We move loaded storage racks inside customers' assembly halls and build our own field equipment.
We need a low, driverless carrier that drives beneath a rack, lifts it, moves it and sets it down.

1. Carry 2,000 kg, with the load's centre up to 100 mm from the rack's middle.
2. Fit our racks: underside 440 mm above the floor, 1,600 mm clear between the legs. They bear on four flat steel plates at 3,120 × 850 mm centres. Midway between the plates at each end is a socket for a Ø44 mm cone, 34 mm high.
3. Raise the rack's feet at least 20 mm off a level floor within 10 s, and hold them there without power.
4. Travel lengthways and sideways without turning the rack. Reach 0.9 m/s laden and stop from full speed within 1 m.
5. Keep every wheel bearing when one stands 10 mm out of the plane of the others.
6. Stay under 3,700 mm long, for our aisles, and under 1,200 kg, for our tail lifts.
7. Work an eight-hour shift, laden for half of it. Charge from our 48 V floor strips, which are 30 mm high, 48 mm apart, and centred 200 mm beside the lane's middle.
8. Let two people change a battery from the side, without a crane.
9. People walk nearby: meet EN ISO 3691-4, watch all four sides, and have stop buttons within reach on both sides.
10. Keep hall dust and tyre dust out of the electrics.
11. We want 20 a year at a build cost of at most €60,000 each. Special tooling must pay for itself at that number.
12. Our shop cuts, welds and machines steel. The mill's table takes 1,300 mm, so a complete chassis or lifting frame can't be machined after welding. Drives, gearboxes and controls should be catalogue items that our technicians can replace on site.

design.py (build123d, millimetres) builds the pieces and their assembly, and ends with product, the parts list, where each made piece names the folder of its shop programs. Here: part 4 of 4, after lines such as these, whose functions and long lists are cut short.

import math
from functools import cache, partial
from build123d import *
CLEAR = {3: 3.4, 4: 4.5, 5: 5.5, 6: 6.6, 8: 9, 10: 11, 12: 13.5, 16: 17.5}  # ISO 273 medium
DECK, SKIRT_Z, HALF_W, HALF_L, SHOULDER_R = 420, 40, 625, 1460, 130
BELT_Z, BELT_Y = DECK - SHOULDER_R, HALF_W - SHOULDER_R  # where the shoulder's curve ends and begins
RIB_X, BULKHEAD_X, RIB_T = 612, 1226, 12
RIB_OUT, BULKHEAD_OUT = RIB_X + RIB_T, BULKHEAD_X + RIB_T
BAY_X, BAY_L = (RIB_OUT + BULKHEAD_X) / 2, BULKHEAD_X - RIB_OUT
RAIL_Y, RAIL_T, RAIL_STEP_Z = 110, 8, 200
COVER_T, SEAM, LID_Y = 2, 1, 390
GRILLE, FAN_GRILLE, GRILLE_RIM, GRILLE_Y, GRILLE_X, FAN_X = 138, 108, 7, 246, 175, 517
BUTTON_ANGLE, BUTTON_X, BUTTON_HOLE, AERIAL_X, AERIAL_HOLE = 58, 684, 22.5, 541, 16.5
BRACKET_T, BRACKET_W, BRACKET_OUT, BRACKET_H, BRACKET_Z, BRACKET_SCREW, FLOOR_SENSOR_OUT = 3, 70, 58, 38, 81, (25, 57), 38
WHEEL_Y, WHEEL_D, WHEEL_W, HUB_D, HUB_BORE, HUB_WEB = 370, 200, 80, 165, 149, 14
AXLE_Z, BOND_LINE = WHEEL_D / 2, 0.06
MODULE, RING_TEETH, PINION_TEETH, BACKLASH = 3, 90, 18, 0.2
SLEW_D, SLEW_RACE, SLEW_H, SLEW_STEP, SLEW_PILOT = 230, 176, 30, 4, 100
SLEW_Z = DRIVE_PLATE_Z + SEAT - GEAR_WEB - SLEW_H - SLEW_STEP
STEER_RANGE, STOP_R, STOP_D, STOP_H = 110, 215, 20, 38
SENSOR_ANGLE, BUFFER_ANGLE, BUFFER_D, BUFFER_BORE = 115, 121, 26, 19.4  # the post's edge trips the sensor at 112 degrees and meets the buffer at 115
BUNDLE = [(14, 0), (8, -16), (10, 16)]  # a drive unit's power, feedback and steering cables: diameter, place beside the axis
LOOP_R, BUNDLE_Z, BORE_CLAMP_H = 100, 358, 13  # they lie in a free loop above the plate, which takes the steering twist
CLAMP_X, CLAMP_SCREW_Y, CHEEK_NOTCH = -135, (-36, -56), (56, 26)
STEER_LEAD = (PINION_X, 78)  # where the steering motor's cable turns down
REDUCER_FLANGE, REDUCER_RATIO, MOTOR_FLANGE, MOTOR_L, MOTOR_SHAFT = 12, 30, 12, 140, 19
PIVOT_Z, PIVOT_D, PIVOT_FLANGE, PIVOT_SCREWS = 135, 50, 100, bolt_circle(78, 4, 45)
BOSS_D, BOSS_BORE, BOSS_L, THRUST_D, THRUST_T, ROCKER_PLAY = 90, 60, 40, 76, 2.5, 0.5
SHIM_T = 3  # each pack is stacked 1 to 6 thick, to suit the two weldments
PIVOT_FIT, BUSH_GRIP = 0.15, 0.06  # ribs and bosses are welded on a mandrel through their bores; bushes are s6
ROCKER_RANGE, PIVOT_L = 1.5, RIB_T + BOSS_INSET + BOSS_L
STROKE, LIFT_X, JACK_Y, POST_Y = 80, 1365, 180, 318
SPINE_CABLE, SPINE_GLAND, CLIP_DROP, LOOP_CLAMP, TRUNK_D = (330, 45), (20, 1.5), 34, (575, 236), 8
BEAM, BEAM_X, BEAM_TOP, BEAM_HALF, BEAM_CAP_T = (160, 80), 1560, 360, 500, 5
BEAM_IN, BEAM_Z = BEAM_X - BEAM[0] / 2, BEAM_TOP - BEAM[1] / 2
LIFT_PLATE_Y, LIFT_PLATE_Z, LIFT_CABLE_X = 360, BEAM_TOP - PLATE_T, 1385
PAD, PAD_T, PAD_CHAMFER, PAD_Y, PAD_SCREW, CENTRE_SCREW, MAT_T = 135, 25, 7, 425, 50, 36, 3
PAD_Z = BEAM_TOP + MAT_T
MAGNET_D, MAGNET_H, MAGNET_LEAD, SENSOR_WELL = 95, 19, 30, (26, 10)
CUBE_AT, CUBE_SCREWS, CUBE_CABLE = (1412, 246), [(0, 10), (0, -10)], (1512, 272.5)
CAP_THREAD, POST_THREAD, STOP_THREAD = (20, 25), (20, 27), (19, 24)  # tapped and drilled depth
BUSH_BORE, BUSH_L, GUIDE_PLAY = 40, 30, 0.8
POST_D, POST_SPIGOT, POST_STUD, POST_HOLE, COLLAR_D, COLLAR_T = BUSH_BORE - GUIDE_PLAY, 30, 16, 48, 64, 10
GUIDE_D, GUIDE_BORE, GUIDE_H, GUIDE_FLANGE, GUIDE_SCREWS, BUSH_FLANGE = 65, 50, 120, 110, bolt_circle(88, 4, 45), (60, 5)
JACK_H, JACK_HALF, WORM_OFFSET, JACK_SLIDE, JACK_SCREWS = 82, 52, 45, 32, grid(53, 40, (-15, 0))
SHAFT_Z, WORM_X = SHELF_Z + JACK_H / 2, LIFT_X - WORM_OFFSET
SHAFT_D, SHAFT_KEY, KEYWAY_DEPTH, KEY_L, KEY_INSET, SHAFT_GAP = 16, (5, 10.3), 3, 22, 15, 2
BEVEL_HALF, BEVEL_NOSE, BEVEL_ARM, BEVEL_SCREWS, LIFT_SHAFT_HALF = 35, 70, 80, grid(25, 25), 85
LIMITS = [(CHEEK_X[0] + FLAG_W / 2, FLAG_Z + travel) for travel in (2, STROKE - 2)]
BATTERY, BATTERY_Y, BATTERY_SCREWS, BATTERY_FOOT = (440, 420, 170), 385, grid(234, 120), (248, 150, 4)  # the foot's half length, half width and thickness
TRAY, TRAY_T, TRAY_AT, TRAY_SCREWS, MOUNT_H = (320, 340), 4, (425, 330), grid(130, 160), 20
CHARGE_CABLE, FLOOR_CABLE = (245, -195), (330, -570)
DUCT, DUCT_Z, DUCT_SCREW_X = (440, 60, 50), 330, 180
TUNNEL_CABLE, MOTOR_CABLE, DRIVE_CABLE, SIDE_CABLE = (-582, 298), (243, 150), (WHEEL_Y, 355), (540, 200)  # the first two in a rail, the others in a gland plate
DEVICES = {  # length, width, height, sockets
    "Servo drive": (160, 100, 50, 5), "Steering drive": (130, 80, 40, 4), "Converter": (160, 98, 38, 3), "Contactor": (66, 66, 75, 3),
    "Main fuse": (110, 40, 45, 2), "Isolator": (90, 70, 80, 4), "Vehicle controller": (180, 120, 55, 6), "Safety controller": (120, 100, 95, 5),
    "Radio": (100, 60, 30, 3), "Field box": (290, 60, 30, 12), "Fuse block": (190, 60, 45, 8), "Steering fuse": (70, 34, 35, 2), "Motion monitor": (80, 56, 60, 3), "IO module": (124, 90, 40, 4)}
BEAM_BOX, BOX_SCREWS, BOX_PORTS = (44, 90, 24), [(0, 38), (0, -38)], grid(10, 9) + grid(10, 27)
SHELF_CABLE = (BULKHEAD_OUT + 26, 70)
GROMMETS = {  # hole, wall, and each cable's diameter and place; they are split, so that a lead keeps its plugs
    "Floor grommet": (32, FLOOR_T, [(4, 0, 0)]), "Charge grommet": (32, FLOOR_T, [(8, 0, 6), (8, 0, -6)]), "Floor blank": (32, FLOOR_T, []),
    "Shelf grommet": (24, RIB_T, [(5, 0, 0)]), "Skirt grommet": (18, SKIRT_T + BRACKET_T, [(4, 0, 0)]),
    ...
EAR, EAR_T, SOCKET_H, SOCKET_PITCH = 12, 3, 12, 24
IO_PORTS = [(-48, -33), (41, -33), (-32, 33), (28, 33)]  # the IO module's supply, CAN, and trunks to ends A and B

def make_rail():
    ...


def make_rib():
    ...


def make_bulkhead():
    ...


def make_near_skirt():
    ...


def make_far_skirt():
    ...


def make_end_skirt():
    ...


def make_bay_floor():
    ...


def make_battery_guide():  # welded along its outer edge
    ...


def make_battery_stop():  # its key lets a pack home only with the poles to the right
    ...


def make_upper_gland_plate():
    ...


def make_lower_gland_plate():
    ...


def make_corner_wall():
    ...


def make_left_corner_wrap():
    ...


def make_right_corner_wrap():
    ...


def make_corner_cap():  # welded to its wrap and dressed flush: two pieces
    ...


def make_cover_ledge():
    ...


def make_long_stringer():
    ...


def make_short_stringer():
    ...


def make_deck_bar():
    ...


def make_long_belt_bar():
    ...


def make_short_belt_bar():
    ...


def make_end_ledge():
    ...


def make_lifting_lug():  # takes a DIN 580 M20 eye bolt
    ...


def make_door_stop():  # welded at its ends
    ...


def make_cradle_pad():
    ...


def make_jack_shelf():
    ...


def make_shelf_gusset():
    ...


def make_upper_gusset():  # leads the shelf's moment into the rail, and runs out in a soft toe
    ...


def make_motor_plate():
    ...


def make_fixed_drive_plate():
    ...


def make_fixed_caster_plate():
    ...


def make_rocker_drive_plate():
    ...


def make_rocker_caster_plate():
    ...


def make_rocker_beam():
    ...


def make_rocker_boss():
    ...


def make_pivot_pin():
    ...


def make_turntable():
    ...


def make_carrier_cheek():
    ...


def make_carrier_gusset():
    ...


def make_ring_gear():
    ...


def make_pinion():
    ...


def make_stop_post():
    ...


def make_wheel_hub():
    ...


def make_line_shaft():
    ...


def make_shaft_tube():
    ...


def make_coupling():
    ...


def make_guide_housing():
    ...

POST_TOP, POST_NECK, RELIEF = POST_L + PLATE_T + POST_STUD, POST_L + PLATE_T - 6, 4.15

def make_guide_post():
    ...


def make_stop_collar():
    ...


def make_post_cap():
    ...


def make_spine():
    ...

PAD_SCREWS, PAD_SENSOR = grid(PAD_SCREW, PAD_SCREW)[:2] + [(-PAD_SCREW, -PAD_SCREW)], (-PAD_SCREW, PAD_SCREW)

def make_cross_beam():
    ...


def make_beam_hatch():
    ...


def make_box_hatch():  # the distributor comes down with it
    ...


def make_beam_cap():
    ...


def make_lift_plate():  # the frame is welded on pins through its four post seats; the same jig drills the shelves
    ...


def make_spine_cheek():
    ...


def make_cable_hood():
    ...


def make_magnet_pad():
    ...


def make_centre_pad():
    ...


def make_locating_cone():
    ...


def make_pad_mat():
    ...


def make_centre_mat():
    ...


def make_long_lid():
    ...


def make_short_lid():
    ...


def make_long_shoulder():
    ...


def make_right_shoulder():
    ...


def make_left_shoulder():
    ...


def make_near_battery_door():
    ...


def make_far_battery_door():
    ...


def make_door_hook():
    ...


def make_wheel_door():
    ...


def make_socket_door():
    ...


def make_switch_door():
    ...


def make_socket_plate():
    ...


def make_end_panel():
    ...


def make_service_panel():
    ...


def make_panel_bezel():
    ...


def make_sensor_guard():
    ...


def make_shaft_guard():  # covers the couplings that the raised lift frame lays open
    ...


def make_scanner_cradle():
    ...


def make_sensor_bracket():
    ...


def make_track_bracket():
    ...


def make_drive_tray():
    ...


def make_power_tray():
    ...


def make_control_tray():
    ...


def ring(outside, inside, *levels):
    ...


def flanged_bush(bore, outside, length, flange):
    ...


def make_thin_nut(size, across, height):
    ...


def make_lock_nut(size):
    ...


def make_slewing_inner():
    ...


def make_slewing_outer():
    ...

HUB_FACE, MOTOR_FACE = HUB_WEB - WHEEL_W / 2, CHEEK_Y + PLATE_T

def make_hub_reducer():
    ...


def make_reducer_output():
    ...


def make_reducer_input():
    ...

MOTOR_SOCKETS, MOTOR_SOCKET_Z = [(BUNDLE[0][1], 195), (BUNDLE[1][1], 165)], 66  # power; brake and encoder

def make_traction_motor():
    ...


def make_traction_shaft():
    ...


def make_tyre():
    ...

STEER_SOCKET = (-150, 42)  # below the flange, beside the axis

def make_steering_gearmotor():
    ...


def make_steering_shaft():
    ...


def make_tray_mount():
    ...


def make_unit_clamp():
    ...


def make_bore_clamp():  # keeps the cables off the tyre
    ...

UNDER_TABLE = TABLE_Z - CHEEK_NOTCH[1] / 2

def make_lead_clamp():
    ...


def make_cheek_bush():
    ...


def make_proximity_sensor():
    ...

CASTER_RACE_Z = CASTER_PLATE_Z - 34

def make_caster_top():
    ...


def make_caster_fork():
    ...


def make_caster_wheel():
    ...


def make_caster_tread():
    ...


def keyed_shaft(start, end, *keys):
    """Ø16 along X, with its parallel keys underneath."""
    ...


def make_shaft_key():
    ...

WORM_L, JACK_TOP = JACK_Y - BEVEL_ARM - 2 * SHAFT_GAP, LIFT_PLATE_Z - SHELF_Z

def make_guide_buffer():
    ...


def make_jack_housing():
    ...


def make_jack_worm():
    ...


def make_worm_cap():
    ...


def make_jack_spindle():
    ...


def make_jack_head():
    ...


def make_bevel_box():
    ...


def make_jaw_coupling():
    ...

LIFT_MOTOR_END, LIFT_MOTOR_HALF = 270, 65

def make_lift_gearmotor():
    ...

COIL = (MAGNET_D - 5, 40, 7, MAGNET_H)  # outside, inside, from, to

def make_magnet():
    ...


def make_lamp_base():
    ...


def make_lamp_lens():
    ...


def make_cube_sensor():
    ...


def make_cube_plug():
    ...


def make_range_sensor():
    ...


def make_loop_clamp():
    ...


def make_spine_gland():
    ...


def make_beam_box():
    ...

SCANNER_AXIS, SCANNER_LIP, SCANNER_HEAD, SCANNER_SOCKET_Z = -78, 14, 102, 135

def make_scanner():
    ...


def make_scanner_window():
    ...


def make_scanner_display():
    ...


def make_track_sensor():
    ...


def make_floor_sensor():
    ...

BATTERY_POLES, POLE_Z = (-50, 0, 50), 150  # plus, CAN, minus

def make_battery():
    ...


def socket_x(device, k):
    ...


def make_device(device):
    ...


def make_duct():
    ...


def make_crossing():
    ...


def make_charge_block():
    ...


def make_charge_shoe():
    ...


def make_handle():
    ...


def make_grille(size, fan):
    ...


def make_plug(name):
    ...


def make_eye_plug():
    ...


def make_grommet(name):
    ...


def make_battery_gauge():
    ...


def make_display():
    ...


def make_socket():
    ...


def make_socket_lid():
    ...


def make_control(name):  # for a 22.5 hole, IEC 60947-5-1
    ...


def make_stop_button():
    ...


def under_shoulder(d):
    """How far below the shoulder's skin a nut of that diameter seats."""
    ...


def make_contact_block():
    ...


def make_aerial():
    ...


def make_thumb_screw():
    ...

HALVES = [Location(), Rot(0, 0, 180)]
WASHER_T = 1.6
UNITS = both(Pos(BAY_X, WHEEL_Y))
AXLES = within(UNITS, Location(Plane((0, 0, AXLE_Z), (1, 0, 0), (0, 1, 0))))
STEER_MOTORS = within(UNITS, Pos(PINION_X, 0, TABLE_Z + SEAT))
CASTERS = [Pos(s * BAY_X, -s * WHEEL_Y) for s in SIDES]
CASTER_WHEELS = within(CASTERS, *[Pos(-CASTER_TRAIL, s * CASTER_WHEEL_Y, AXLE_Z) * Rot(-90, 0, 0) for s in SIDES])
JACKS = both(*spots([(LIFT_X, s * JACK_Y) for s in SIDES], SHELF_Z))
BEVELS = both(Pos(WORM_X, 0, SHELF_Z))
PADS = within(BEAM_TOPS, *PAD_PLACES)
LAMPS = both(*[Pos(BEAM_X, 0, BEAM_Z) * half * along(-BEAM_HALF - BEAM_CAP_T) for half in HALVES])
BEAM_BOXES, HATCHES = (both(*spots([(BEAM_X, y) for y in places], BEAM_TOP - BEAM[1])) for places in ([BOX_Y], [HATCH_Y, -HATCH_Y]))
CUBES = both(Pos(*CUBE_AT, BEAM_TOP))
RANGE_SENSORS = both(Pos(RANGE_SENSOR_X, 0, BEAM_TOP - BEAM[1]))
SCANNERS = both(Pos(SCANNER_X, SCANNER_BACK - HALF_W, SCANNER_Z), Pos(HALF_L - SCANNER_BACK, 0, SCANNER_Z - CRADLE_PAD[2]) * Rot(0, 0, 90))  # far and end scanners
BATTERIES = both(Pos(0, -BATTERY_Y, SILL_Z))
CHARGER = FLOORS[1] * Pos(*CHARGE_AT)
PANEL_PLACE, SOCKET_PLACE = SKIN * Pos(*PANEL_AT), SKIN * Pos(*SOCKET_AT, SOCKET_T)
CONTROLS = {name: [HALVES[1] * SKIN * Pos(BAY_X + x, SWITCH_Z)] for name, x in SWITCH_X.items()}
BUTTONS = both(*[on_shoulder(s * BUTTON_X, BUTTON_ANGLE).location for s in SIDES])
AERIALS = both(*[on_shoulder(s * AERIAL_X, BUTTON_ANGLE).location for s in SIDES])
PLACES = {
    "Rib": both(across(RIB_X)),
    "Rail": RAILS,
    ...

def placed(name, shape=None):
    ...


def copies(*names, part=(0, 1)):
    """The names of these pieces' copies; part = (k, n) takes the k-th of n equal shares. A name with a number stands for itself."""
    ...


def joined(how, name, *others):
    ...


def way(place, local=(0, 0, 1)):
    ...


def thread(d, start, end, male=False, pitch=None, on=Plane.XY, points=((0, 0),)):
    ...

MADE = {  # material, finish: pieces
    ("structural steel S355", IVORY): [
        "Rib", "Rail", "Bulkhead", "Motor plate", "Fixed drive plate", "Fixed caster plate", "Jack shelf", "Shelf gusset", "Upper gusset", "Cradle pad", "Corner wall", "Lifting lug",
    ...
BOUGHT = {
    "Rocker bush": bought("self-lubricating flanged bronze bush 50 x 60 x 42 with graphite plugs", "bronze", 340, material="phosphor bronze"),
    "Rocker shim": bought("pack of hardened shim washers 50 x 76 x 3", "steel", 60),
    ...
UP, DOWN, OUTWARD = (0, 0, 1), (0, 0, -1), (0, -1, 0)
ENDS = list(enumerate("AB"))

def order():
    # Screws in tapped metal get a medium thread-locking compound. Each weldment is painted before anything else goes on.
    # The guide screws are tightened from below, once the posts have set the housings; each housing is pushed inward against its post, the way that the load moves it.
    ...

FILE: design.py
def bodies():
    found = {"chassis": ["Rib-1"], "rocker": copies("Rocker beam", "Rocker boss", "Rocker bush", "Rocker drive plate", "Rocker caster plate") + copies(
        "Ring gear", "Slewing outer", "Outer ring screw", "Buffer post", "Steering buffer", "Buffer screw", "Steering sensor", "Steering sensor nut",
        "Unit clamp", "Clamp screw", "Caster top", "Caster screw", "Caster nut", part=(1, 2))}
    for k, end in ENDS:
        half = dict(part=(k, 2))
        found[f"carrier {end}"] = copies("Turntable", "Carrier cheek", "Carrier gusset", "Cheek bush", "Lead clamp", "Lead clamp screw", "Stop post", "Stop post screw", "Slewing inner", "Inner ring screw", "Bore clamp", "Steering gearmotor",
                                         "Gearmotor screw", "Hub reducer", "Reducer screw", "Traction motor", "Motor screw", **half)
        found[f"pinion {end}"] = copies("Steering shaft", "Pinion", "Pinion washer", "Pinion screw", **half)
        found[f"wheel {end}"] = copies("Reducer output", "Wheel hub", "Tyre", "Hub screw", **half)
        found[f"rotor {end}"] = copies("Traction shaft", "Reducer input", **half)
        found[f"caster {end}"] = copies("Caster fork", **half)
        found[f"cross shaft {end}"] = copies("Bevel output", "Jack worm", "Jaw coupling", "Cross set screw", **half)
    for k in range(4):
        found[f"caster wheel {k + 1}"] = copies("Caster wheel", "Caster tread", part=(k, 4))
        found[f"jack nut {k + 1}"] = copies("Jack nut", part=(k, 4))
    found["line shaft"] = copies("Lift motor shaft", "Line shaft", "Shaft key", "Coupling", "Line set screw", "Bevel input")
    names = list(PLACES)
    found["lift frame"] = copies("Jack spindle", "Jack head", *names[names.index("Spine"):names.index("Battery")])
    return found


def hinge(name, on, moves, place, axis, **more):
    return {"name": name, "type": "hinge", "on": on, "moves": moves, "at": [round(v, 3) for v in place.position], "axis": list(axis), **more}


def joints():
    found = [hinge("rocker", "chassis", "rocker", Pos(-BAY_X, 0, PIVOT_Z), (1, 0, 0), range=[-ROCKER_RANGE, ROCKER_RANGE], holds_by="load"),
             {"name": "lift", "type": "slide", "on": "chassis", "moves": "lift frame", "at": [LIFT_X, POST_Y, LIFT_PLATE_Z], "axis": list(UP), "range": [0, STROKE]},
             hinge("line shaft", "chassis", "line shaft", Pos(0, 0, SHAFT_Z), (1, 0, 0))]
    for (k, end), base in zip(ENDS, ("chassis", "rocker")):
        found += [hinge(f"steer {end}", base, f"carrier {end}", UNITS[k] * Pos(0, 0, SLEW_Z), UP, range=[-STEER_RANGE, STEER_RANGE]),
                  hinge(f"pinion {end}", f"carrier {end}", f"pinion {end}", STEER_MOTORS[k], UP),
                  hinge(f"drive {end}", f"carrier {end}", f"wheel {end}", AXLES[k], (0, 1, 0)),
                  hinge(f"rotor {end}", f"carrier {end}", f"rotor {end}", AXLES[k] * Pos(0, 0, MOTOR_FACE), (0, 1, 0)),
                  hinge(f"caster {end}", base, f"caster {end}", CASTERS[k] * Pos(0, 0, CASTER_RACE_Z), UP, holds_by="load"),
                  hinge(f"cross shaft {end}", "chassis", f"cross shaft {end}", BEVELS[k] * Pos(0, 0, JACK_H / 2), way(BEVELS[k], (0, 1, 0)))]
    for k in range(4):
        found += [hinge(f"caster wheel {k + 1}", f"caster {'AB'[k // 2]}", f"caster wheel {k + 1}", CASTER_WHEELS[k], (0, 1, 0)),
                  hinge(f"jack nut {k + 1}", "chassis", f"jack nut {k + 1}", JACKS[k] * Pos(0, 0, JACK_H / 2), UP)]
    return found


def couples():
    geared = lambda follows, drive, ratio, *between: {"follows": follows, "drive": drive, "ratio": ratio, "between": list(between), "unit": True}
    found = [geared(f"jack nut {k}", "lift", -60, f"Jack nut-{k}", f"Jack spindle-{k}") for k in (1, 2, 3, 4)]
    for k, end in ENDS:
        found += [{"follows": f"pinion {end}", "drive": f"steer {end}", "ratio": RING_TEETH / PINION_TEETH, "between": [f"Pinion-{k + 1}", f"Ring gear-{k + 1}"]},
                  geared(f"rotor {end}", f"drive {end}", REDUCER_RATIO, f"Reducer input-{k + 1}", f"Reducer output-{k + 1}"),
                  geared(f"cross shaft {end}", f"jack nut {2 * k + 1}", 6, f"Jack worm-{2 * k + 1}", f"Jack nut-{2 * k + 1}")]
    return found + [geared("line shaft", "cross shaft A", 1, "Bevel input-1", "Bevel output-1")]


def joins():
    return [  # MAG fillet welds; the corners are butt-welded and dressed flush
        *joined("weld", "Rail", "Rib", "Bulkhead", "Motor plate", "Bay floor", "Shelf gusset"), *joined("weld", "Rib", "Bay floor", "Lifting lug"),
        *[join for name in ("Rib", "Bulkhead") for join in joined("weld", name, "Near skirt", "Far skirt", "Cover ledge", "Fixed drive plate", "Fixed caster plate")],
        *joined("weld", "Bay floor", "Near skirt", "Far skirt", "Battery guide", "Battery stop"), *joined("weld", "Door stop", "Near skirt", "Far skirt"), *joined("weld", "Lifting lug", "Cover ledge"),
        *joined("weld", "Bulkhead", "Jack shelf", "Shelf gusset", "Upper gusset", "Corner wall"), *joined("weld", "Jack shelf", "Shelf gusset", "Upper gusset", "Cradle pad", "Corner wall"),
        *joined("weld", "Corner wall", "End skirt", "End ledge", "Left corner wrap", "Right corner wrap"), *joined("weld", "Corner cap", "Left corner wrap", "Right corner wrap", "Corner wall", "Bulkhead"),
        *joined("weld", "Cover ledge", "Long stringer", "Short stringer", "Long belt bar", "Short belt bar"), *joined("weld", "Deck bar", "Rail", "Long stringer"),
        *joined("weld", "Door hook", "Near battery door", "Far battery door"), *joined("glue", "Crossing", "Rail"),  # the hooks are spot-welded, the trunking is sealed in
        *[join for name in ("Shaft tube", "Rib", "Bulkhead") for join in joined("press", name, "Tube grommet")], *joined("press", "Bore clamp", "Slewing inner"),
        *joined("press", "Upper gland plate", "Drive grommet", "Limit grommet", "Gland blank"), *joined("press", "Lower gland plate", "Button grommet", "Side grommet"),
        *joined("press", "Rail", "Tunnel grommet", "Motor grommet", "Rail blank"), *joined("press", "Bay floor", "Floor grommet", "Charge grommet", "Floor blank"),
        *joined("press", "Jack shelf", "Shelf grommet"), *joined("press", "Near skirt", "Skirt grommet"),
        *joined("press", "Lift plate", "Plate grommet"), *joined("press", "Cross beam", "Inlet grommet", "Beam grommet"),
        *joined("weld", "Rocker beam", "Rocker boss", "Rocker drive plate", "Rocker caster plate"), *joined("press", "Rocker boss", "Rocker bush"),
        *joined("weld", "Turntable", "Carrier cheek", "Carrier gusset"), *joined("weld", "Carrier cheek", "Carrier gusset"),
        *joined("glue", "Wheel hub", "Tyre"),  # the tyre maker casts the tread onto the primed hub
        *joined("press", "Jack housing", "Worm cap"), *joined("press", "Buffer post", "Steering buffer"), *joined("press", "Guide housing", "Guide bush"), *joined("glue", "Guide buffer", "Guide bush"),
        *joined("weld", "Spine", "Spine cheek", "Lift plate"), *joined("weld", "Lift plate", "Spine cheek", "Cross beam"), *joined("weld", "Cross beam", "Spine cheek", "Beam cap"),
        *joined("snap", "Long lid", "Grille", "Filter fan"), *joined("snap", "Top plug", "Right shoulder", "Left shoulder"),
        *joined("snap", "Door plug", "Wheel door", "Socket door", "Switch door"), *joined("snap", "Corner plug", "Left corner wrap", "Right corner wrap"),
        *joined("snap", "Service panel", "Battery gauge", "Display")]


# Cables
def point(place, *local):
    return tuple((place * Pos(*local)).position)


def socket(device, copy, k):
    return point(PLACES[device][copy - 1], socket_x(device, k), 0, DEVICES[device][2] + SOCKET_H)


def port(grommet, k=0, copy=1):
    """The middle of a grommet's k-th hole."""
    _, wall, holes = GROMMETS[grommet]
    return point(PLACES[grommet][copy - 1], *holes[k][1:], wall / 2)


def to(x=None, y=None, z=None):
    return x, y, z


def onto(end):
    """Across to above a socket, and down into it."""
    return to(*end[:2]), end


def cable(d, finish, *moves, half=0):
    """A cable along straight moves with rounded bends. A name among the moves is the body that carries it from there on."""
    body, corners, at = "chassis", [], (0, 0, 0)
    for move in moves:
        if isinstance(move, str):
            body = move
        else:
            at = [old if new is None else new for old, new in zip(at, move)]
            corners.append((body, Vector(point(HALVES[half], *at))))
    ways = [(b - a).normalized() for (_, a), (_, b) in zip(corners, corners[1:])]
    through = [(*corners[0], ways[0])]
    for (body, corner), before, after in zip(corners[1:], ways, ways[1:]):
        back = BEND * d * math.tan(math.radians(before.get_angle(after)) / 2)
        through += [(body, corner - before * back, before), (body, corner + after * back, after)][:1 + (back > 1)]
    through.append((*corners[-1], ways[-1]))
    return {"d": d, "finish": finish, "through": [[body, [round(v, 2) for v in at], [round(v, 4) for v in direction]] for body, at, direction in through]}


def slack(fixed, moving, lying=()):
    """One cable from two runs; between them it hangs free, or lies free through these points."""
    return {**fixed, "through": [*fixed["through"], *lying, *moving["through"]]}


def steering_loop(k, base, x):
    """Three quarters of a circle above the drive plate. Between the unit clamp and the bore clamp 850 mm lie free: 130 degrees a metre at full lock."""
    rise = SLEW_Z + SLEW_H + 2 + LOOP_R - BUNDLE_Z
    places = [UNITS[k] * Pos(LOOP_R, -LOOP_R, BUNDLE_Z + rise * i / 3) * Rot(0, 0, -90 * i) * Pos(0, LOOP_R - x) for i in range(4)]
    return [[base, [round(v, 2) for v in place.position], way(place, (1, 0, 0))] for place in places]


BEND = 3.4  # radius in cable diameters
RED, DARK, ORANGE, LIGHT, VIOLET, YELLOW = "#b3201c plastic", "black rubber", "#e06a10 plastic", "#8d9094 plastic", "#5b3a8c plastic", "#e3bd12 plastic"
SUPPLY, CONTROL, SAFE, MOTOR, FEEDBACK = range(5)  # the sockets of a drive
RAIL_CLEAR, RIB_CLEAR, DUCT_END = 200, RIB_X - 25, DUCT[0] / 2 + 30

def end_cables(k):
    """The harness of one end of the vehicle; end B's is end A's, turned half round."""
    run = partial(cable, half=k)
    jumper = lambda d, finish, start, level, end: run(d, finish, start, to(z=level), *onto(end))
    base, carrier = ("chassis", "rocker")[k], f"carrier {'AB'[k]}"
    servo, steering, field, radio, fuse, monitor = (partial(socket, device, 1 + (device == "Servo drive")) for device in (
        "Servo drive", "Steering drive", "Field box", "Radio", "Steering fuse", "Motion monitor"))
    found = [jumper(8, DARK, servo(SUPPLY), 206, fuse(1)), run(8, DARK, fuse(0), to(z=196), to(field(0)[0] + SOCKET_PITCH / 2, TRAY_AT[1] - 30), *onto(steering(SUPPLY))), jumper(5, VIOLET, servo(CONTROL), 218, steering(CONTROL)),
             jumper(5, YELLOW, field(1), 212, monitor(0)), run(7, YELLOW, monitor(2), to(z=225), to(x=servo(SUPPLY)[0] + 12), *onto(servo(SAFE))),
             jumper(7, YELLOW, monitor(1), 232, steering(SAFE)),
             jumper(5, LIGHT, field(2), 190, radio(0))]
    power, feedback = (onto(point(UNITS[0], x, y, AXLE_Z + MOTOR_SOCKET_Z)) for x, y in MOTOR_SOCKETS)
    plug = point(STEER_MOTORS[0], 0, STEER_SOCKET[1], STEER_SOCKET[0])
    leads = (ORANGE, servo(MOTOR), power), (LIGHT, servo(FEEDBACK), feedback), (ORANGE, steering(MOTOR), [to(*point(UNITS[0], *STEER_LEAD)[:2]), to(z=plug[2]), plug])
    for (d, x), (finish, start, ending) in zip(BUNDLE, leads):
        found.append(slack(run(d, finish, start, to(z=BUNDLE_Z), to(RIB_CLEAR - 20, WHEEL_Y - x), to(x=RIB_OUT), base, to(x=BAY_X + CLAMP_X - 10), to(x=BAY_X + CLAMP_X + 10)),
                           run(d, finish, carrier, point(PLACES["Bore clamp"][0], x, 0, 2), to(z=UNDER_TABLE), *ending), steering_loop(k, base, x)))
    for i, sensor in enumerate(PLACES["Steering sensor"][:2]):
        tail, (_, y, z) = point(sensor, 0, 0, -52), port("Drive grommet", 3 + i)
        aside = [to(tail[0] - 50, tail[1] - 35), to(x=BAY_X + CLAMP_X - 30)] * (i == 0)
        found.append(run(4, DARK, base, tail, to(z=tail[2] + 16), *aside, to(RIB_OUT + 50 - 20 * i, y, z), "chassis", to(x=RIB_CLEAR), *onto(field(9))))
    for i, (s, button, aerial) in enumerate(((-1, BUTTONS[0], AERIALS[0]), (1, BUTTONS[3], AERIALS[3]))):
        over = lambda x: [to(x, -RAIL_CLEAR), to(y=RAIL_CLEAR)] * (s < 0)
        back = -under_shoulder(30) - 48
        found += [run(5, YELLOW, point(button, 0, 0, back), point(button, 0, 0, back - 22), to(None, *port("Button grommet", 0, 1 + i)[1:]), to(x=RIB_CLEAR), to(z=272 - 22 * i),
                      *over(494), *onto(field(7 + i))),
                  run(3, DARK, point(aerial, 0, 0, -16), point(aerial, 0, 0, -124), to(None, s * (BELT_Y - 40), 306), *over(502), *onto(radio(1 + i))),
                  run(3, DARK, (FAN_X - 40, s * (GRILLE_Y - 40), DECK - 37), to(z=311), *over(460), *onto(field(3)))]
    side, end = (point(place, 0, SOCKET_H, SCANNER_SOCKET_Z) for place in SCANNERS[:2])
    scanner, track = (port("Tunnel grommet", i) for i in (1, 2))
    found += [run(7, YELLOW, side, to(y=side[1] + 50), to(z=296), to(484, -400), to(y=RAIL_CLEAR - 50), to(None, RAIL_CLEAR + 10, 260), *onto(field(5))),
              run(7, YELLOW, end, to(x=end[0] - 24.5), to(z=scanner[2]), to(WORM_X - 30, 55), to(x=scanner[0]), to(y=RAIL_CLEAR + 20), to(None, RAIL_CLEAR + 70, 248), *onto(field(6))),
              run(5, VIOLET, point(PLACES["Track sensor"][0], 0, 0, SOCKET_H), to(z=95), to(*SHELF_CABLE, 150), to(z=272), to(x=BAY_X), to(x=RIB_OUT + 50, z=track[2]), to(x=track[0]), to(y=RAIL_CLEAR - 30), to(z=205), to(y=RAIL_CLEAR + 80), to(x=field(4)[0]), *onto(field(4)))]

    # From the distributor, along the inside of the cross beam
    def branch(i, finish, *moves):
        outlet = point(BEAM_BOXES[0], *BOX_PORTS[i], BEAM_BOX[2] + SOCKET_H)
        return run(4, finish, "lift frame", outlet, to(z=outlet[2] + (22 if i < 4 else 15)), *moves)

    for i, (s, pad, lamp) in enumerate(((1, PADS[0], LAMPS[1]), (-1, PADS[1], LAMPS[0]))):
        tail = point(pad, *PAD_SENSOR, PAD_T - 54)
        found += [branch(6 + i, DARK, to(tail[0] + 15, s * (PAD_Y - 100)), to(*tail[:2], tail[2] - 18), tail), branch(4 + i, DARK, *onto(point(pad, MAGNET_LEAD, 0, 0))),
                  branch((0, 3)[i], DARK, to(y=s * (BEAM_HALF - 80)), to(BEAM_X, s * (BEAM_HALF - 30), BEAM_Z), point(lamp, 0, 0, 4))]
    cube = point(CUBES[0], 48, 26.5, 30)
    return found + [branch(1, DARK, *onto(point(RANGE_SENSORS[0], 0, 0, 0))), branch(2, LIGHT, to(*CUBE_CABLE, BEAM_TOP - 26), to(z=cube[2]), cube)]


def trunk(k, *approach):
    """From the IO module through a rail, in a hanging loop into the spine, and on to the distributor in the cross beam."""
    run, (x, _, z) = partial(cable, TRUNK_D, DARK, half=k), port("Tunnel grommet")
    start = [point(HALVES[k], *at) for at in approach]
    inlet, box = port("Inlet grommet"), point(BEAM_BOXES[0], 0, -BEAM_BOX[1] / 2 - 6, BEAM_BOX[2] - 8)
    return slack(run(*start, (x, RAIL_CLEAR - 10, z), to(y=RAIL_Y - CLIP_DROP), to(z=LOOP_CLAMP[1] - 10)),
                 run("lift frame", (*SPINE_CABLE, LOOP_CLAMP[1] - 10 - STROKE / 2), to(z=BEAM_TOP + 29), to(SPINE_CABLE[0] + 200, 0), to(x=LIFT_CABLE_X), to(z=inlet[2]),
                     to(x=BEAM_X), to(y=box[1] - 40, z=box[2]), box))


# Supply rails; no fuse is larger than its cable bears (EN 60204-1, table 6)
#   48 V main, 70 A, 35 mm2 single cores (86 A): two 100 Ah packs in parallel, each with its own 80 A fuse -> 80 A main fuse (plus) -> two-pole isolator -> fuse block (minus bar, standing bus).
#   48 V drives, 35 mm2: isolator -> contactor 2 -> contactor 1 -> fuse block -> 40 A and 2 x 10 mm2 (40 A) each to the lift drive (37 A) and to servo drives A and B (35 A with the steering);
#     from there by a 16 A fuse and 2 x 2.5 mm2 (17 A) to each steering drive (10 A).
#   48 V charge, 40 A, 16 mm2 single cores (54 A): floor contacts -> contactor 3, which the vehicle controller closes only on the station -> 50 A fuse -> standing bus.
#   24 V, 12.5 A (9 A drawn): standing bus -> 10 A fuse, 2 x 1.5 mm2 -> converter -> vehicle controller, safety controller -> IO module (2.5 A) and field boxes A and B (2.5 A each).
# Loads, with their driver or input and their cable
#   Traction motors A, B (25 A; orange torsion cable 4 x 6 mm2, the drive set to 30 A lasting and 60 A for 3 s) and lift motor (orange 4 x 10 mm2): each its servo drive;
#     their brakes and encoders: the same drive, grey cable. Steering motors A, B with their encoders: steering drives, orange hybrid torsion cable 4 x 1.5 mm2 with pairs.
#   Motion monitors A, B: a yellow cable to the traction drive and to the steering drive brings each safety encoder's signal and takes back safe torque off. Through its field box
#     each tells the safety controller the wheel's speed and angle, by which that picks the scanners' fields and limits the speed between a rack's legs.
#   Four stop buttons and four scanners: two-channel inputs of the field boxes, yellow cables. The safety controller drops contactors 1 and 2 and each drive's safe torque off;
#     it frees the lift only at a standstill, after the sounder has warned, and while nobody stands in an end scanner's field.
#   Key switch, reset button and sounder: one grey cable to the safety controller; the key's pair goes on to the converter's remote input. The isolator is for service.
#   Steering end sensors, track sensors, floor sensor, display, battery gauge, pendant socket and the four fans: field boxes. Lift end sensors: lift drive. Aerials: radios, by coax.
#   Magnets, lamps, load, rack and range sensors: IO module, one 10-core trunk to each beam box, hung in a loop for the stroke; the branches have two or three cores.
#   CAN (violet): vehicle controller -> drives, IO module and battery packs. Where several cables end on one socket, a T-piece or a stack of ring lugs joins them
def cables():
    servo_a, servo_b, field_a, field_b, first, second, third, fuse, branch, isolator, converter, vehicle, safety = (partial(socket, *device) for device in (
        ("Servo drive", 2), ("Servo drive", 3), ("Field box", 1), ("Field box", 2), ("Contactor", 1), ("Contactor", 2), ("Contactor", 3),
        ("Main fuse", 1), ("Fuse block", 1), ("Isolator", 1), ("Converter", 1), ("Vehicle controller", 1), ("Safety controller", 1)))
    lift = lambda k: socket("Servo drive", 1, FEEDBACK - k)  # it stands half turned
    poles = [[point(pack, BATTERY[0] / 2 + SOCKET_H, y, POLE_Z) for y in BATTERY_POLES] for pack in BATTERIES]
    module = lambda k: point(PLACES["IO module"][0], *IO_PORTS[k], DEVICES["IO module"][2] + SOCKET_H)
    jumper = lambda d, finish, start, level, end: cable(d, finish, start, to(z=level), *onto(end))
    duct = lambda start, y: [to(start * DUCT_END, y), to(x=-start * DUCT_END)]
    cross = lambda x, start, level=None: [to(x, start * RAIL_CLEAR * 0.8, level), to(y=-start * RAIL_CLEAR)]
    display, gauge = point(PLACES["Display"][0], 0, 0, -24), point(PLACES["Battery gauge"][0], 0, 0, -28)
    key, reset, sounder = (point(places[0], 0, 0, -COVER_T - 48) for places in CONTROLS.values())
    found = [
        cable(11, RED, poles[0][0], to(x=268), to(320, -475, 258), to(x=430), *onto(fuse(1))), cable(11, DARK, poles[0][2], to(x=272), to(*isolator(0)[:2], 250), isolator(0)),
        cable(11, RED, poles[1][0], to(x=-284), to(z=332), to(y=157), to(x=DUCT_END), *cross(385, 1, 305), to(y=-275), *onto(fuse(1))),
        cable(11, DARK, poles[1][2], to(x=-272), to(z=318), to(y=157), to(x=DUCT_END), *cross(365, 1, 292), to(315, -290), *onto(isolator(0))),
        jumper(11, RED, fuse(0), 247, isolator(3)), jumper(11, RED, isolator(2), 262, second(2)), jumper(11, RED, second(0), 242, first(2)), jumper(11, RED, first(0), 242, branch(7)),
        jumper(11, DARK, isolator(1), 264, branch(0)), jumper(11, RED, isolator(2), 278, branch(1)), jumper(14, DARK, branch(5), 227, lift(SUPPLY)),
        cable(14, DARK, branch(6), to(z=277), to(y=RAIL_CLEAR), *onto(servo_a(SUPPLY))),
        cable(14, DARK, branch(4), to(z=346), *duct(1, -152), *onto(servo_b(SUPPLY))), jumper(5, LIGHT, third(1), 232, vehicle(5)),
        cable(7, DARK, branch(2), to(z=307), *duct(1, -140), to(x=-359, z=300), to(y=RAIL_CLEAR), to(-345, 260), to(y=300), to(-355, 400), *onto(converter(0))), jumper(7, LIGHT, converter(1), 236, vehicle(4)), jumper(7, LIGHT, converter(2), 250, safety(3)),
        cable(5, YELLOW, first(1), to(z=322), *duct(1, -130), *cross(-405, -1, 309), *onto(safety(1))), jumper(5, YELLOW, first(1), 224, second(1)),
        cable(8, YELLOW, safety(0), to(z=344), *duct(-1, 157), *onto(field_a(0))), cable(8, YELLOW, safety(4), to(z=298), *cross(-420, 1), to(-400, -275), *onto(field_b(0))),
        jumper(5, LIGHT, safety(2), 245, vehicle(3)), jumper(5, LIGHT, safety(3), 262, module(0)), jumper(5, VIOLET, vehicle(5), 215, module(1)),
        cable(5, VIOLET, vehicle(0), to(z=354), *duct(-1, 140), *onto(servo_a(CONTROL))), cable(5, VIOLET, vehicle(3), to(z=272), *cross(-440, 1), *onto(servo_b(CONTROL))),
        cable(5, VIOLET, servo_a(CONTROL), to(z=298), *cross(404, 1), *onto(lift(CONTROL))), cable(5, YELLOW, field_a(11), to(z=290), *cross(416, 1), *onto(lift(SAFE))),
        cable(5, VIOLET, poles[0][1], to(x=252), to(z=200), to(y=-290), *onto(lift(CONTROL))), cable(5, VIOLET, poles[1][1], to(x=-255), to(y=270, z=205), *onto(vehicle(0))),
        cable(4, DARK, (0, 9 - HALF_W - FLOOR_SENSOR_OUT, BRACKET_SCREW[1]), to(y=FLOOR_CABLE[1]), to(x=FLOOR_CABLE[0]), to(z=288), *cross(545, -1), to(y=280, z=268), *onto(field_a(10))),
        cable(7, LIGHT, point(SOCKET_PLACE, 0, 0, -20), to(None, *port("Side grommet", 1, 2)[1:]), to(x=-RIB_CLEAR + 20), to(y=-480, z=240), *onto(field_b(11))),
        cable(5, LIGHT, sounder, to(y=SIDE_CABLE[0]), to(x=reset[0]), reset), cable(5, LIGHT, reset, to(y=SIDE_CABLE[0]), to(x=key[0]), key),
        cable(7, LIGHT, key, to(None, *port("Side grommet", 1)[1:]), to(x=-RIB_CLEAR + 15), to(z=284), *onto(safety(2)))]
    for i, (d, finish, start, level) in enumerate(((17, ORANGE, lift(MOTOR), 268), (8, LIGHT, lift(FEEDBACK), 215))):
        x, _, z = port("Motor grommet", i)
        found.append(cable(d, finish, start, to(z=level), to(x=x), to(z=z), to(y=-LIFT_MOTOR_HALF - SOCKET_H)))
    face, _, level = point(CHARGER, -68, 0, -40)
    plus, minus = ([(face, y, level), to(x=x)] for x, y, _ in (port("Charge grommet", i) for i in (1, 0)))
    found += [cable(8, RED, *plus, to(z=270), to(-330, 290), *onto(third(2))), cable(8, RED, third(0), to(z=279), *cross(-391, 1), to(-DUCT_END, -157, 318), to(x=DUCT_END), *onto(branch(3))),
              cable(8, DARK, *minus, to(z=286), to(x=-372), to(y=-157), to(-DUCT_END, None, 330), to(x=DUCT_END), *onto(branch(0)))]
    for finish, back, x, y, level in ((DARK, gauge, -535, -562, 240), (LIGHT, display, -545, -574, 230)):  # plugged in at the door, with a loop that lets it be laid aside
        found.append(cable(4, finish, back, to(y=y), to(x=-300), to(y=y + 40), to(x=x), to(z=level), *onto(field_b(10))))
    for i, sensor in enumerate(PLACES["Limit sensor"]):
        _, y, z = port("Limit grommet", i)
        found.append(cable(4, DARK, point(sensor, 0, 0, -52), to(y=-175), to(x=LIMITS[i][0] - 80, z=z), to(RIB_OUT + 60, y), to(x=RIB_CLEAR), *onto(lift(CONTROL))))
    plug_a, plug_b, (x, y, z) = module(2), module(3), port("Tunnel grommet")
    found += [trunk(0, plug_a, (*plug_a[:2], 345), (-380, 140, 345), (DUCT_END, 140, 345), (x - 55, RAIL_CLEAR - 10, 345)),
              trunk(1, plug_b, (*plug_b[:2], z), (60 - x, RAIL_CLEAR, z), (60 - x, 10 - RAIL_CLEAR, z))]
    return found + end_cables(0) + end_cables(1)


if __name__ == "__main__":
    assembly = Compound(children=[
        *placed("Rib", make_rib()),  # Rib
        *placed("Rail", make_rail()),  # Rail
        *placed("Bulkhead", make_bulkhead()),  # Bulkhead
        *placed("Motor plate", make_motor_plate()),  # Motor plate
        *placed("Bay floor", make_bay_floor()),  # Bay floor
        *placed("Battery guide", make_battery_guide()),  # Battery guide
        *placed("Battery stop", make_battery_stop()),  # Battery stop
        *placed("Near skirt", make_near_skirt()),  # Near skirt
        *placed("Far skirt", make_far_skirt()),  # Far skirt
        *placed("Fixed drive plate", make_fixed_drive_plate()),  # Fixed drive plate
        *placed("Fixed caster plate", make_fixed_caster_plate()),  # Fixed caster plate
        *placed("Jack shelf", make_jack_shelf()),  # Jack shelf
        *placed("Shelf gusset", make_shelf_gusset()),  # Shelf gusset
        *placed("Upper gusset", make_upper_gusset()),  # Upper gusset
        *placed("Cradle pad", make_cradle_pad()),  # Cradle pad
        *placed("Door stop", make_door_stop()),  # Door stop
        *placed("Corner wall", make_corner_wall()),  # Corner wall
        *placed("End skirt", make_end_skirt()),  # End skirt
        *placed("End ledge", make_end_ledge()),  # End ledge
        *placed("Left corner wrap", make_left_corner_wrap()),  # Left corner wrap
        *placed("Right corner wrap", make_right_corner_wrap()),  # Right corner wrap
        *placed("Corner cap", make_corner_cap()),  # Corner cap
        *placed("Lifting lug", make_lifting_lug()),  # Lifting lug
        *placed("Cover ledge", make_cover_ledge()),  # Cover ledge
        *placed("Long stringer", make_long_stringer()),  # Long stringer
        *placed("Short stringer", make_short_stringer()),  # Short stringer
        *placed("Deck bar", make_deck_bar()),  # Deck bar
        *placed("Long belt bar", make_long_belt_bar()),  # Long belt bar
        *placed("Short belt bar", make_short_belt_bar()),  # Short belt bar
        *placed("Rocker beam", make_rocker_beam()),  # Rocker beam
        *placed("Rocker boss", make_rocker_boss()),  # Rocker boss
        *placed("Rocker bush", flanged_bush(PIVOT_D, BOSS_BORE + BUSH_GRIP, BOSS_L, (THRUST_D, THRUST_T))),  # Rocker bush
        *placed("Rocker drive plate", make_rocker_drive_plate()),  # Rocker drive plate
        *placed("Rocker caster plate", make_rocker_caster_plate()),  # Rocker caster plate
        *placed("Rocker shim", ring(THRUST_D, PIVOT_D, 0, SHIM_T)),  # Rocker shim
        *placed("Pivot pin", make_pivot_pin()),  # Pivot pin
        *placed("Pivot screw"),  # Pivot screw
        *placed("Turntable", make_turntable()),  # Turntable
        *placed("Carrier cheek", make_carrier_cheek()),  # Carrier cheek
        *placed("Carrier gusset", make_carrier_gusset()),  # Carrier gusset
        *placed("Stop post", make_stop_post()),  # Stop post
        *placed("Stop post screw"),  # Stop post screw
        *placed("Slewing inner", make_slewing_inner()),  # Slewing inner
        *placed("Slewing outer", make_slewing_outer()),  # Slewing outer
        *placed("Inner ring screw"),  # Inner ring screw
        *placed("Bore clamp", make_bore_clamp()),  # Bore clamp
        *placed("Ring gear", make_ring_gear()),  # Ring gear
        *placed("Outer ring screw"),  # Outer ring screw
        *placed("Steering gearmotor", make_steering_gearmotor()),  # Steering gearmotor
        *placed("Steering shaft", make_steering_shaft()),  # Steering shaft
        *placed("Gearmotor screw"),  # Gearmotor screw
        *placed("Pinion", make_pinion()),  # Pinion
        *placed("Pinion washer", ring(32, CLEAR[6], 0, 2)),  # Pinion washer
        *placed("Pinion screw"),  # Pinion screw
        *placed("Buffer post", make_stop_post()),  # Buffer post
        *placed("Steering buffer", ring(BUFFER_D, BUFFER_BORE, 0, STOP_H - 4)),  # Steering buffer
        *placed("Buffer screw"),  # Buffer screw
        *placed("Unit clamp", make_unit_clamp()),  # Unit clamp
        *placed("Clamp screw"),  # Clamp screw
        *placed("Lead clamp", make_lead_clamp()),  # Lead clamp
        *placed("Lead clamp screw"),  # Lead clamp screw
        *placed("Cheek bush", make_cheek_bush()),  # Cheek bush
        *placed("Steering sensor", make_proximity_sensor()),  # Steering sensor
        *placed("Steering sensor nut", make_thin_nut(12, 18, 6)),  # Steering sensor nut
        *placed("Hub reducer", make_hub_reducer()),  # Hub reducer
        *placed("Reducer output", make_reducer_output()),  # Reducer output
        *placed("Reducer input", make_reducer_input()),  # Reducer input
        *placed("Reducer screw"),  # Reducer screw
        *placed("Traction motor", make_traction_motor()),  # Traction motor
        *placed("Traction shaft", make_traction_shaft()),  # Traction shaft
        *placed("Motor screw"),  # Motor screw
        *placed("Wheel hub", make_wheel_hub()),  # Wheel hub
        *placed("Tyre", make_tyre()),  # Tyre
        *placed("Hub screw"),  # Hub screw
        *placed("Caster top", make_caster_top()),  # Caster top
        *placed("Caster fork", make_caster_fork()),  # Caster fork
        *placed("Caster wheel", make_caster_wheel()),  # Caster wheel
        *placed("Caster tread", make_caster_tread()),  # Caster tread
        *placed("Caster screw"),  # Caster screw
        *placed("Caster nut", make_lock_nut(12)),  # Caster nut
        *placed("Lift gearmotor", make_lift_gearmotor()),  # Lift gearmotor
        *placed("Lift motor shaft", keyed_shaft(-LIFT_SHAFT_HALF, LIFT_SHAFT_HALF, KEY_INSET - LIFT_SHAFT_HALF, LIFT_SHAFT_HALF - KEY_INSET)),  # Lift motor shaft
        *placed("Lift motor screw"),  # Lift motor screw
        *placed("Line shaft", make_line_shaft()),  # Line shaft
        *placed("Shaft key", make_shaft_key()),  # Shaft key
        *placed("Shaft tube", make_shaft_tube()),  # Shaft tube
        *placed("Tube grommet", make_grommet("Tube grommet")),  # Tube grommet
        *placed("Coupling", make_coupling()),  # Coupling
        *placed("Jaw coupling", make_jaw_coupling()),  # Jaw coupling
        *placed("Line set screw"),  # Line set screw
        *placed("Cross set screw"),  # Cross set screw
        *placed("Bevel box", make_bevel_box()),  # Bevel box
        *placed("Bevel input", keyed_shaft(-BEVEL_NOSE, -8.5, KEY_INSET - BEVEL_NOSE)),  # Bevel input
        *placed("Bevel output", keyed_shaft(-BEVEL_ARM, BEVEL_ARM, KEY_INSET - BEVEL_ARM, BEVEL_ARM - KEY_INSET)),  # Bevel output
        *placed("Bevel screw"),  # Bevel screw
        *placed("Shaft guard", make_shaft_guard()),  # Shaft guard
        *placed("Shaft guard screw"),  # Shaft guard screw
        *placed("Jack housing", make_jack_housing()),  # Jack housing
        *placed("Jack worm", make_jack_worm()),  # Jack worm
        *placed("Worm cap", make_worm_cap()),  # Worm cap
        *placed("Jack nut", ring(61, 30.1, 25, 57)),  # Jack nut
        *placed("Jack spindle", make_jack_spindle()),  # Jack spindle
        *placed("Jack head", make_jack_head()),  # Jack head
        *placed("Spindle cover", ring(84, 62, 0, JACK_TOP - JACK_H)),  # Spindle cover
        *placed("Jack screw"),  # Jack screw
        *placed("Guide housing", make_guide_housing()),  # Guide housing
        *placed("Guide bush", flanged_bush(BUSH_BORE, GUIDE_BORE + BUSH_GRIP, BUSH_L, BUSH_FLANGE)),  # Guide bush
        *placed("Guide buffer", make_guide_buffer()),  # Guide buffer
        *placed("Guide washer", ring(16, 8.4, 0, WASHER_T)),  # Guide washer
        *placed("Guide screw"),  # Guide screw
        *placed("Spine", make_spine()),  # Spine
        *placed("Lift plate", make_lift_plate()),  # Lift plate
        *placed("Cross beam", make_cross_beam()),  # Cross beam
        *placed("Spine cheek", make_spine_cheek()),  # Spine cheek
        *placed("Beam cap", make_beam_cap()),  # Beam cap
        *placed("Beam box", make_beam_box()),  # Beam box
        *placed("Box hatch", make_box_hatch()),  # Box hatch
        *placed("Box screw"),  # Box screw
        *placed("Beam hatch", make_beam_hatch()),  # Beam hatch
        *placed("Hatch screw"),  # Hatch screw
        *placed("Spine gland", make_spine_gland()),  # Spine gland
        *placed("Plate grommet", make_grommet("Plate grommet")),  # Plate grommet
        *placed("Inlet grommet", make_grommet("Inlet grommet")),  # Inlet grommet
        *placed("Beam grommet", make_grommet("Beam grommet")),  # Beam grommet
        *placed("Cable hood", make_cable_hood()),  # Cable hood
        *placed("Hood screw"),  # Hood screw
        *placed("Guide post", make_guide_post()),  # Guide post
        *placed("Post cap", make_post_cap()),  # Post cap
        *placed("Stop collar", make_stop_collar()),  # Stop collar
        *placed("Collar screw"),  # Collar screw
        *placed("Jack head washer", ring(30, 17, 0, 3)),  # Jack head washer
        *placed("Jack head bolt"),  # Jack head bolt
        *placed("Pad mat", make_pad_mat()),  # Pad mat
        *placed("Magnet pad", make_magnet_pad()),  # Magnet pad
        *placed("Magnet", make_magnet()),  # Magnet
        *placed("Magnet coil", ring(*COIL)),  # Magnet coil
        *placed("Magnet screw"),  # Magnet screw
        *placed("Load sensor", make_proximity_sensor()),  # Load sensor
        *placed("Load sensor nut", make_thin_nut(12, 18, 6)),  # Load sensor nut
        *placed("Pad screw"),  # Pad screw
        *placed("Centre mat", make_centre_mat()),  # Centre mat
        *placed("Centre pad", make_centre_pad()),  # Centre pad
        *placed("Centre pad screw"),  # Centre pad screw
        *placed("Locating cone", make_locating_cone()),  # Locating cone
        *placed("Cone screw"),  # Cone screw
        *placed("Lamp base", make_lamp_base()),  # Lamp base
        *placed("Lamp screw"),  # Lamp screw
        *placed("Lamp lens", make_lamp_lens()),  # Lamp lens
        *placed("Cube sensor", make_cube_sensor()),  # Cube sensor
        *placed("Cube plug", make_cube_plug()),  # Cube plug
        *placed("Cube screw"),  # Cube screw
        *placed("Range sensor", make_range_sensor()),  # Range sensor
        *placed("Range sensor screw"),  # Range sensor screw
        *placed("Battery", make_battery()),  # Battery
        *placed("Battery washer", ring(18, 6.4, 0, WASHER_T)),  # Battery washer
        *placed("Battery screw"),  # Battery screw
        *placed("Tray mount", make_tray_mount()),  # Tray mount
        *placed("Power tray", make_power_tray()),  # Power tray
        *placed("Control tray", make_control_tray()),  # Control tray
        *placed("Drive tray", make_drive_tray()),  # Drive tray
        *placed("Tray screw"),  # Tray screw
        *placed("Servo drive", make_device("Servo drive")),  # Servo drive
        *placed("Steering drive", make_device("Steering drive")),  # Steering drive
        *placed("Converter", make_device("Converter")),  # Converter
        *placed("Contactor", make_device("Contactor")),  # Contactor
        *placed("Main fuse", make_device("Main fuse")),  # Main fuse
        *placed("Isolator", make_device("Isolator")),  # Isolator
        *placed("Vehicle controller", make_device("Vehicle controller")),  # Vehicle controller
        *placed("Safety controller", make_device("Safety controller")),  # Safety controller
        *placed("Radio", make_device("Radio")),  # Radio
        *placed("Field box", make_device("Field box")),  # Field box
        *placed("Fuse block", make_device("Fuse block")),  # Fuse block
        *placed("Steering fuse", make_device("Steering fuse")),  # Steering fuse
        *placed("Motion monitor", make_device("Motion monitor")),  # Motion monitor
        *placed("Device screw"),  # Device screw
        *placed("IO module", make_device("IO module")),  # IO module
        *placed("Duct", make_duct()),  # Duct
        *placed("Duct screw"),  # Duct screw
        *placed("Crossing", make_crossing()),  # Crossing
        *placed("Upper gland plate", make_upper_gland_plate()),  # Upper gland plate
        *placed("Lower gland plate", make_lower_gland_plate()),  # Lower gland plate
        *placed("Gland screw"),  # Gland screw
        *placed("Drive grommet", make_grommet("Drive grommet")),  # Drive grommet
        *placed("Limit grommet", make_grommet("Limit grommet")),  # Limit grommet
        *placed("Gland blank", make_grommet("Gland blank")),  # Gland blank
        *placed("Button grommet", make_grommet("Button grommet")),  # Button grommet
        *placed("Side grommet", make_grommet("Side grommet")),  # Side grommet
        *placed("Tunnel grommet", make_grommet("Tunnel grommet")),  # Tunnel grommet
        *placed("Motor grommet", make_grommet("Motor grommet")),  # Motor grommet
        *placed("Rail blank", make_grommet("Rail blank")),  # Rail blank
        *placed("Floor grommet", make_grommet("Floor grommet")),  # Floor grommet
        *placed("Charge grommet", make_grommet("Charge grommet")),  # Charge grommet
        *placed("Floor blank", make_grommet("Floor blank")),  # Floor blank
        *placed("Shelf grommet", make_grommet("Shelf grommet")),  # Shelf grommet
        *placed("Skirt grommet", make_grommet("Skirt grommet")),  # Skirt grommet
        *placed("Charge block", make_charge_block()),  # Charge block
        *placed("Charge shoe", make_charge_shoe()),  # Charge shoe
        *placed("Charge screw"),  # Charge screw
        *placed("Scanner cradle", make_scanner_cradle()),  # Scanner cradle
        *placed("Scanner", make_scanner()),  # Scanner
        *placed("Scanner window", make_scanner_window()),  # Scanner window
        *placed("Scanner display", make_scanner_display()),  # Scanner display
        *placed("Scanner screw"),  # Scanner screw
        *placed("Cradle screw"),  # Cradle screw
        *placed("Loop clamp", make_loop_clamp()),  # Loop clamp
        *placed("Loop screw"),  # Loop screw
        *placed("Limit sensor", make_proximity_sensor()),  # Limit sensor
        *placed("Limit sensor nut", make_thin_nut(12, 18, 6)),  # Limit sensor nut
        *placed("Track bracket", make_track_bracket()),  # Track bracket
        *placed("Track bracket screw"),  # Track bracket screw
        *placed("Track sensor", make_track_sensor()),  # Track sensor
        *placed("Track sensor screw"),  # Track sensor screw
        *placed("Sensor bracket", make_sensor_bracket()),  # Sensor bracket
        *placed("Bracket screw"),  # Bracket screw
        *placed("Floor sensor", make_floor_sensor()),  # Floor sensor
        *placed("Floor sensor nut", make_thin_nut(18, 24, 4)),  # Floor sensor nut
        *placed("Sensor guard", make_sensor_guard()),  # Sensor guard
        *placed("Guard screw"),  # Guard screw
        *placed("Guard nut", make_lock_nut(8)),  # Guard nut
        *placed("Long lid", make_long_lid()),  # Long lid
        *placed("Short lid", make_short_lid()),  # Short lid
        *placed("Long shoulder", make_long_shoulder()),  # Long shoulder
        *placed("Right shoulder", make_right_shoulder()),  # Right shoulder
        *placed("Left shoulder", make_left_shoulder()),  # Left shoulder
        *placed("Near battery door", make_near_battery_door()),  # Near battery door
        *placed("Far battery door", make_far_battery_door()),  # Far battery door
        *placed("Door hook", make_door_hook()),  # Door hook
        *placed("Wheel door", make_wheel_door()),  # Wheel door
        *placed("Switch door", make_switch_door()),  # Switch door
        *placed("Socket door", make_socket_door()),  # Socket door
        *placed("End panel", make_end_panel()),  # End panel
        *placed("Cover screw"),  # Cover screw
        *placed("Thumb screw", make_thumb_screw()),  # Thumb screw
        *placed("Handle", make_handle()),  # Handle
        *placed("Handle screw"),  # Handle screw
        *placed("Handle nut", make_lock_nut(4)),  # Handle nut
        *placed("Grille", make_grille(GRILLE, False)),  # Grille
        *placed("Filter fan", make_grille(FAN_GRILLE, True)),  # Filter fan
        *placed("Eye plug", make_eye_plug()),  # Eye plug
        *placed("Top plug", make_plug("Top plug")),  # Top plug
        *placed("Door plug", make_plug("Door plug")),  # Door plug
        *placed("Corner plug", make_plug("Corner plug")),  # Corner plug
        *placed("Stop legend", ring(60, BUTTON_HOLE, 0, 1.5)),  # Stop legend
        *placed("Stop button", make_stop_button()),  # Stop button
        *placed("Contact block", make_contact_block()),  # Contact block
        *placed("Aerial", make_aerial()),  # Aerial
        *placed("Aerial nut", ring(24, 16, 0, 6)),  # Aerial nut
        *placed("Service panel", make_service_panel()),  # Service panel
        *placed("Panel bezel", make_panel_bezel()),  # Panel bezel
        *placed("Panel screw"),  # Panel screw
        *placed("Panel nut", make_lock_nut(4)),  # Panel nut
        *placed("Battery gauge", make_battery_gauge()),  # Battery gauge
        *placed("Display", make_display()),  # Display
        *placed("Key switch", make_control("Key switch")),  # Key switch
        *placed("Reset button", make_control("Reset button")),  # Reset button
        *placed("Sounder", make_control("Sounder")),  # Sounder
        *placed("Switch block", make_contact_block()),  # Switch block
        *placed("Sounder back", make_contact_block()),  # Sounder back
        *placed("Socket plate", make_socket_plate()),  # Socket plate
        *placed("Socket", make_socket()),  # Socket
        *placed("Socket lid", make_socket_lid()),  # Socket lid
        *placed("Socket screw"),  # Socket screw
        *placed("Socket nut", make_lock_nut(4)),  # Socket nut
    ])

    pieces = {name: {"folder": name.lower().replace(" ", "_"), "material": material, "finish": finish} for (material, finish), names in MADE.items() for name in names}
    pieces["Buffer post"] = pieces["Stop post"]
    pieces["Guide post"]["threads"] = thread(16, POST_TOP, POST_TOP - POST_STUD - 1, True)
    pieces["Post cap"]["threads"] = thread(16, 0, CAP_THREAD[0])
    turned_across = {f"{joint} {end}": 90 for joint in ("steer", "caster") for end in "AB"}
    product = {
        "name": "Low-profile underride AGV",
        "yearly": 20,
        "pieces": {**pieces, **BOUGHT},
        "bodies": bodies(),
        "joins": joins(),
        "joints": joints(),
        "couples": couples(),
        "stops": [{"joint": "lift", "at": 0, "between": ["Lift plate-1", "Guide buffer-1"]}, {"joint": "lift", "at": STROKE, "between": ["Stop collar-1", "Jack shelf-1"]},
                  {"joint": "rocker", "at": ROCKER_RANGE, "between": ["Rocker beam-1", "Rail-2"]}, {"joint": "rocker", "at": -ROCKER_RANGE, "between": ["Rocker beam-1", "Rail-1"]}],
        "drives": [*[{"joint": f"steer {end}", "by": copies("Steering gearmotor", "Steering shaft", part=(k, 2)), "rated": 150, "peak": 400, "speed": 45} for k, end in ENDS],
                   *[{"joint": f"drive {end}", "by": copies("Traction motor", "Traction shaft", part=(k, 2)), "rated": 85, "peak": 200, "speed": 600, "brake": True} for k, end in ENDS],
                   {"joint": "lift", "by": copies("Lift gearmotor", "Lift motor shaft"), "rated": 30000, "peak": 40000, "speed": 10, "brake": True}],
        "springs": [{"copy": f"Spindle cover-{k}", "from": ["chassis", point(jack, 0, 0, JACK_H)], "to": ["lift frame", point(jack, 0, 0, JACK_TOP)]} for k, jack in enumerate(JACKS, 1)],
        "tools": [{"on": "Spine-1", "at": [0, 0, PAD_Z + PAD_T], "payload_kg": 2000}],
        "carries": [{"on": copies("Magnet pad"), "newtons": 19620}],
        "rolls": {"along": [1, 0, 0], "wheels": [[f"drive {end}", f"Tyre-{k + 1}"] for k, end in ENDS] + [[f"caster wheel {k}", f"Caster tread-{k}"] for k in (1, 2, 3, 4)]},
        "cables": cables(),
        "order": order(),
        "show": [{"move": {"roll": 700}, "seconds": 1.5}, {"move": {"lift": STROKE}, "seconds": 1.2}, {"light": True, "seconds": 0.3}, {"move": turned_across, "seconds": 1},
                 {"move": dict.fromkeys(turned_across, 0), "seconds": 1}, {"move": {"roll": 0}, "seconds": 1.5}, {"move": {"lift": 0}, "seconds": 1}],
        "spec": {"grams": 1070000, "size": [2 * BEAM_X + BEAM[0], None, DECK], "volts": 48, "watts": 1200, "run_hours": 8},
    }
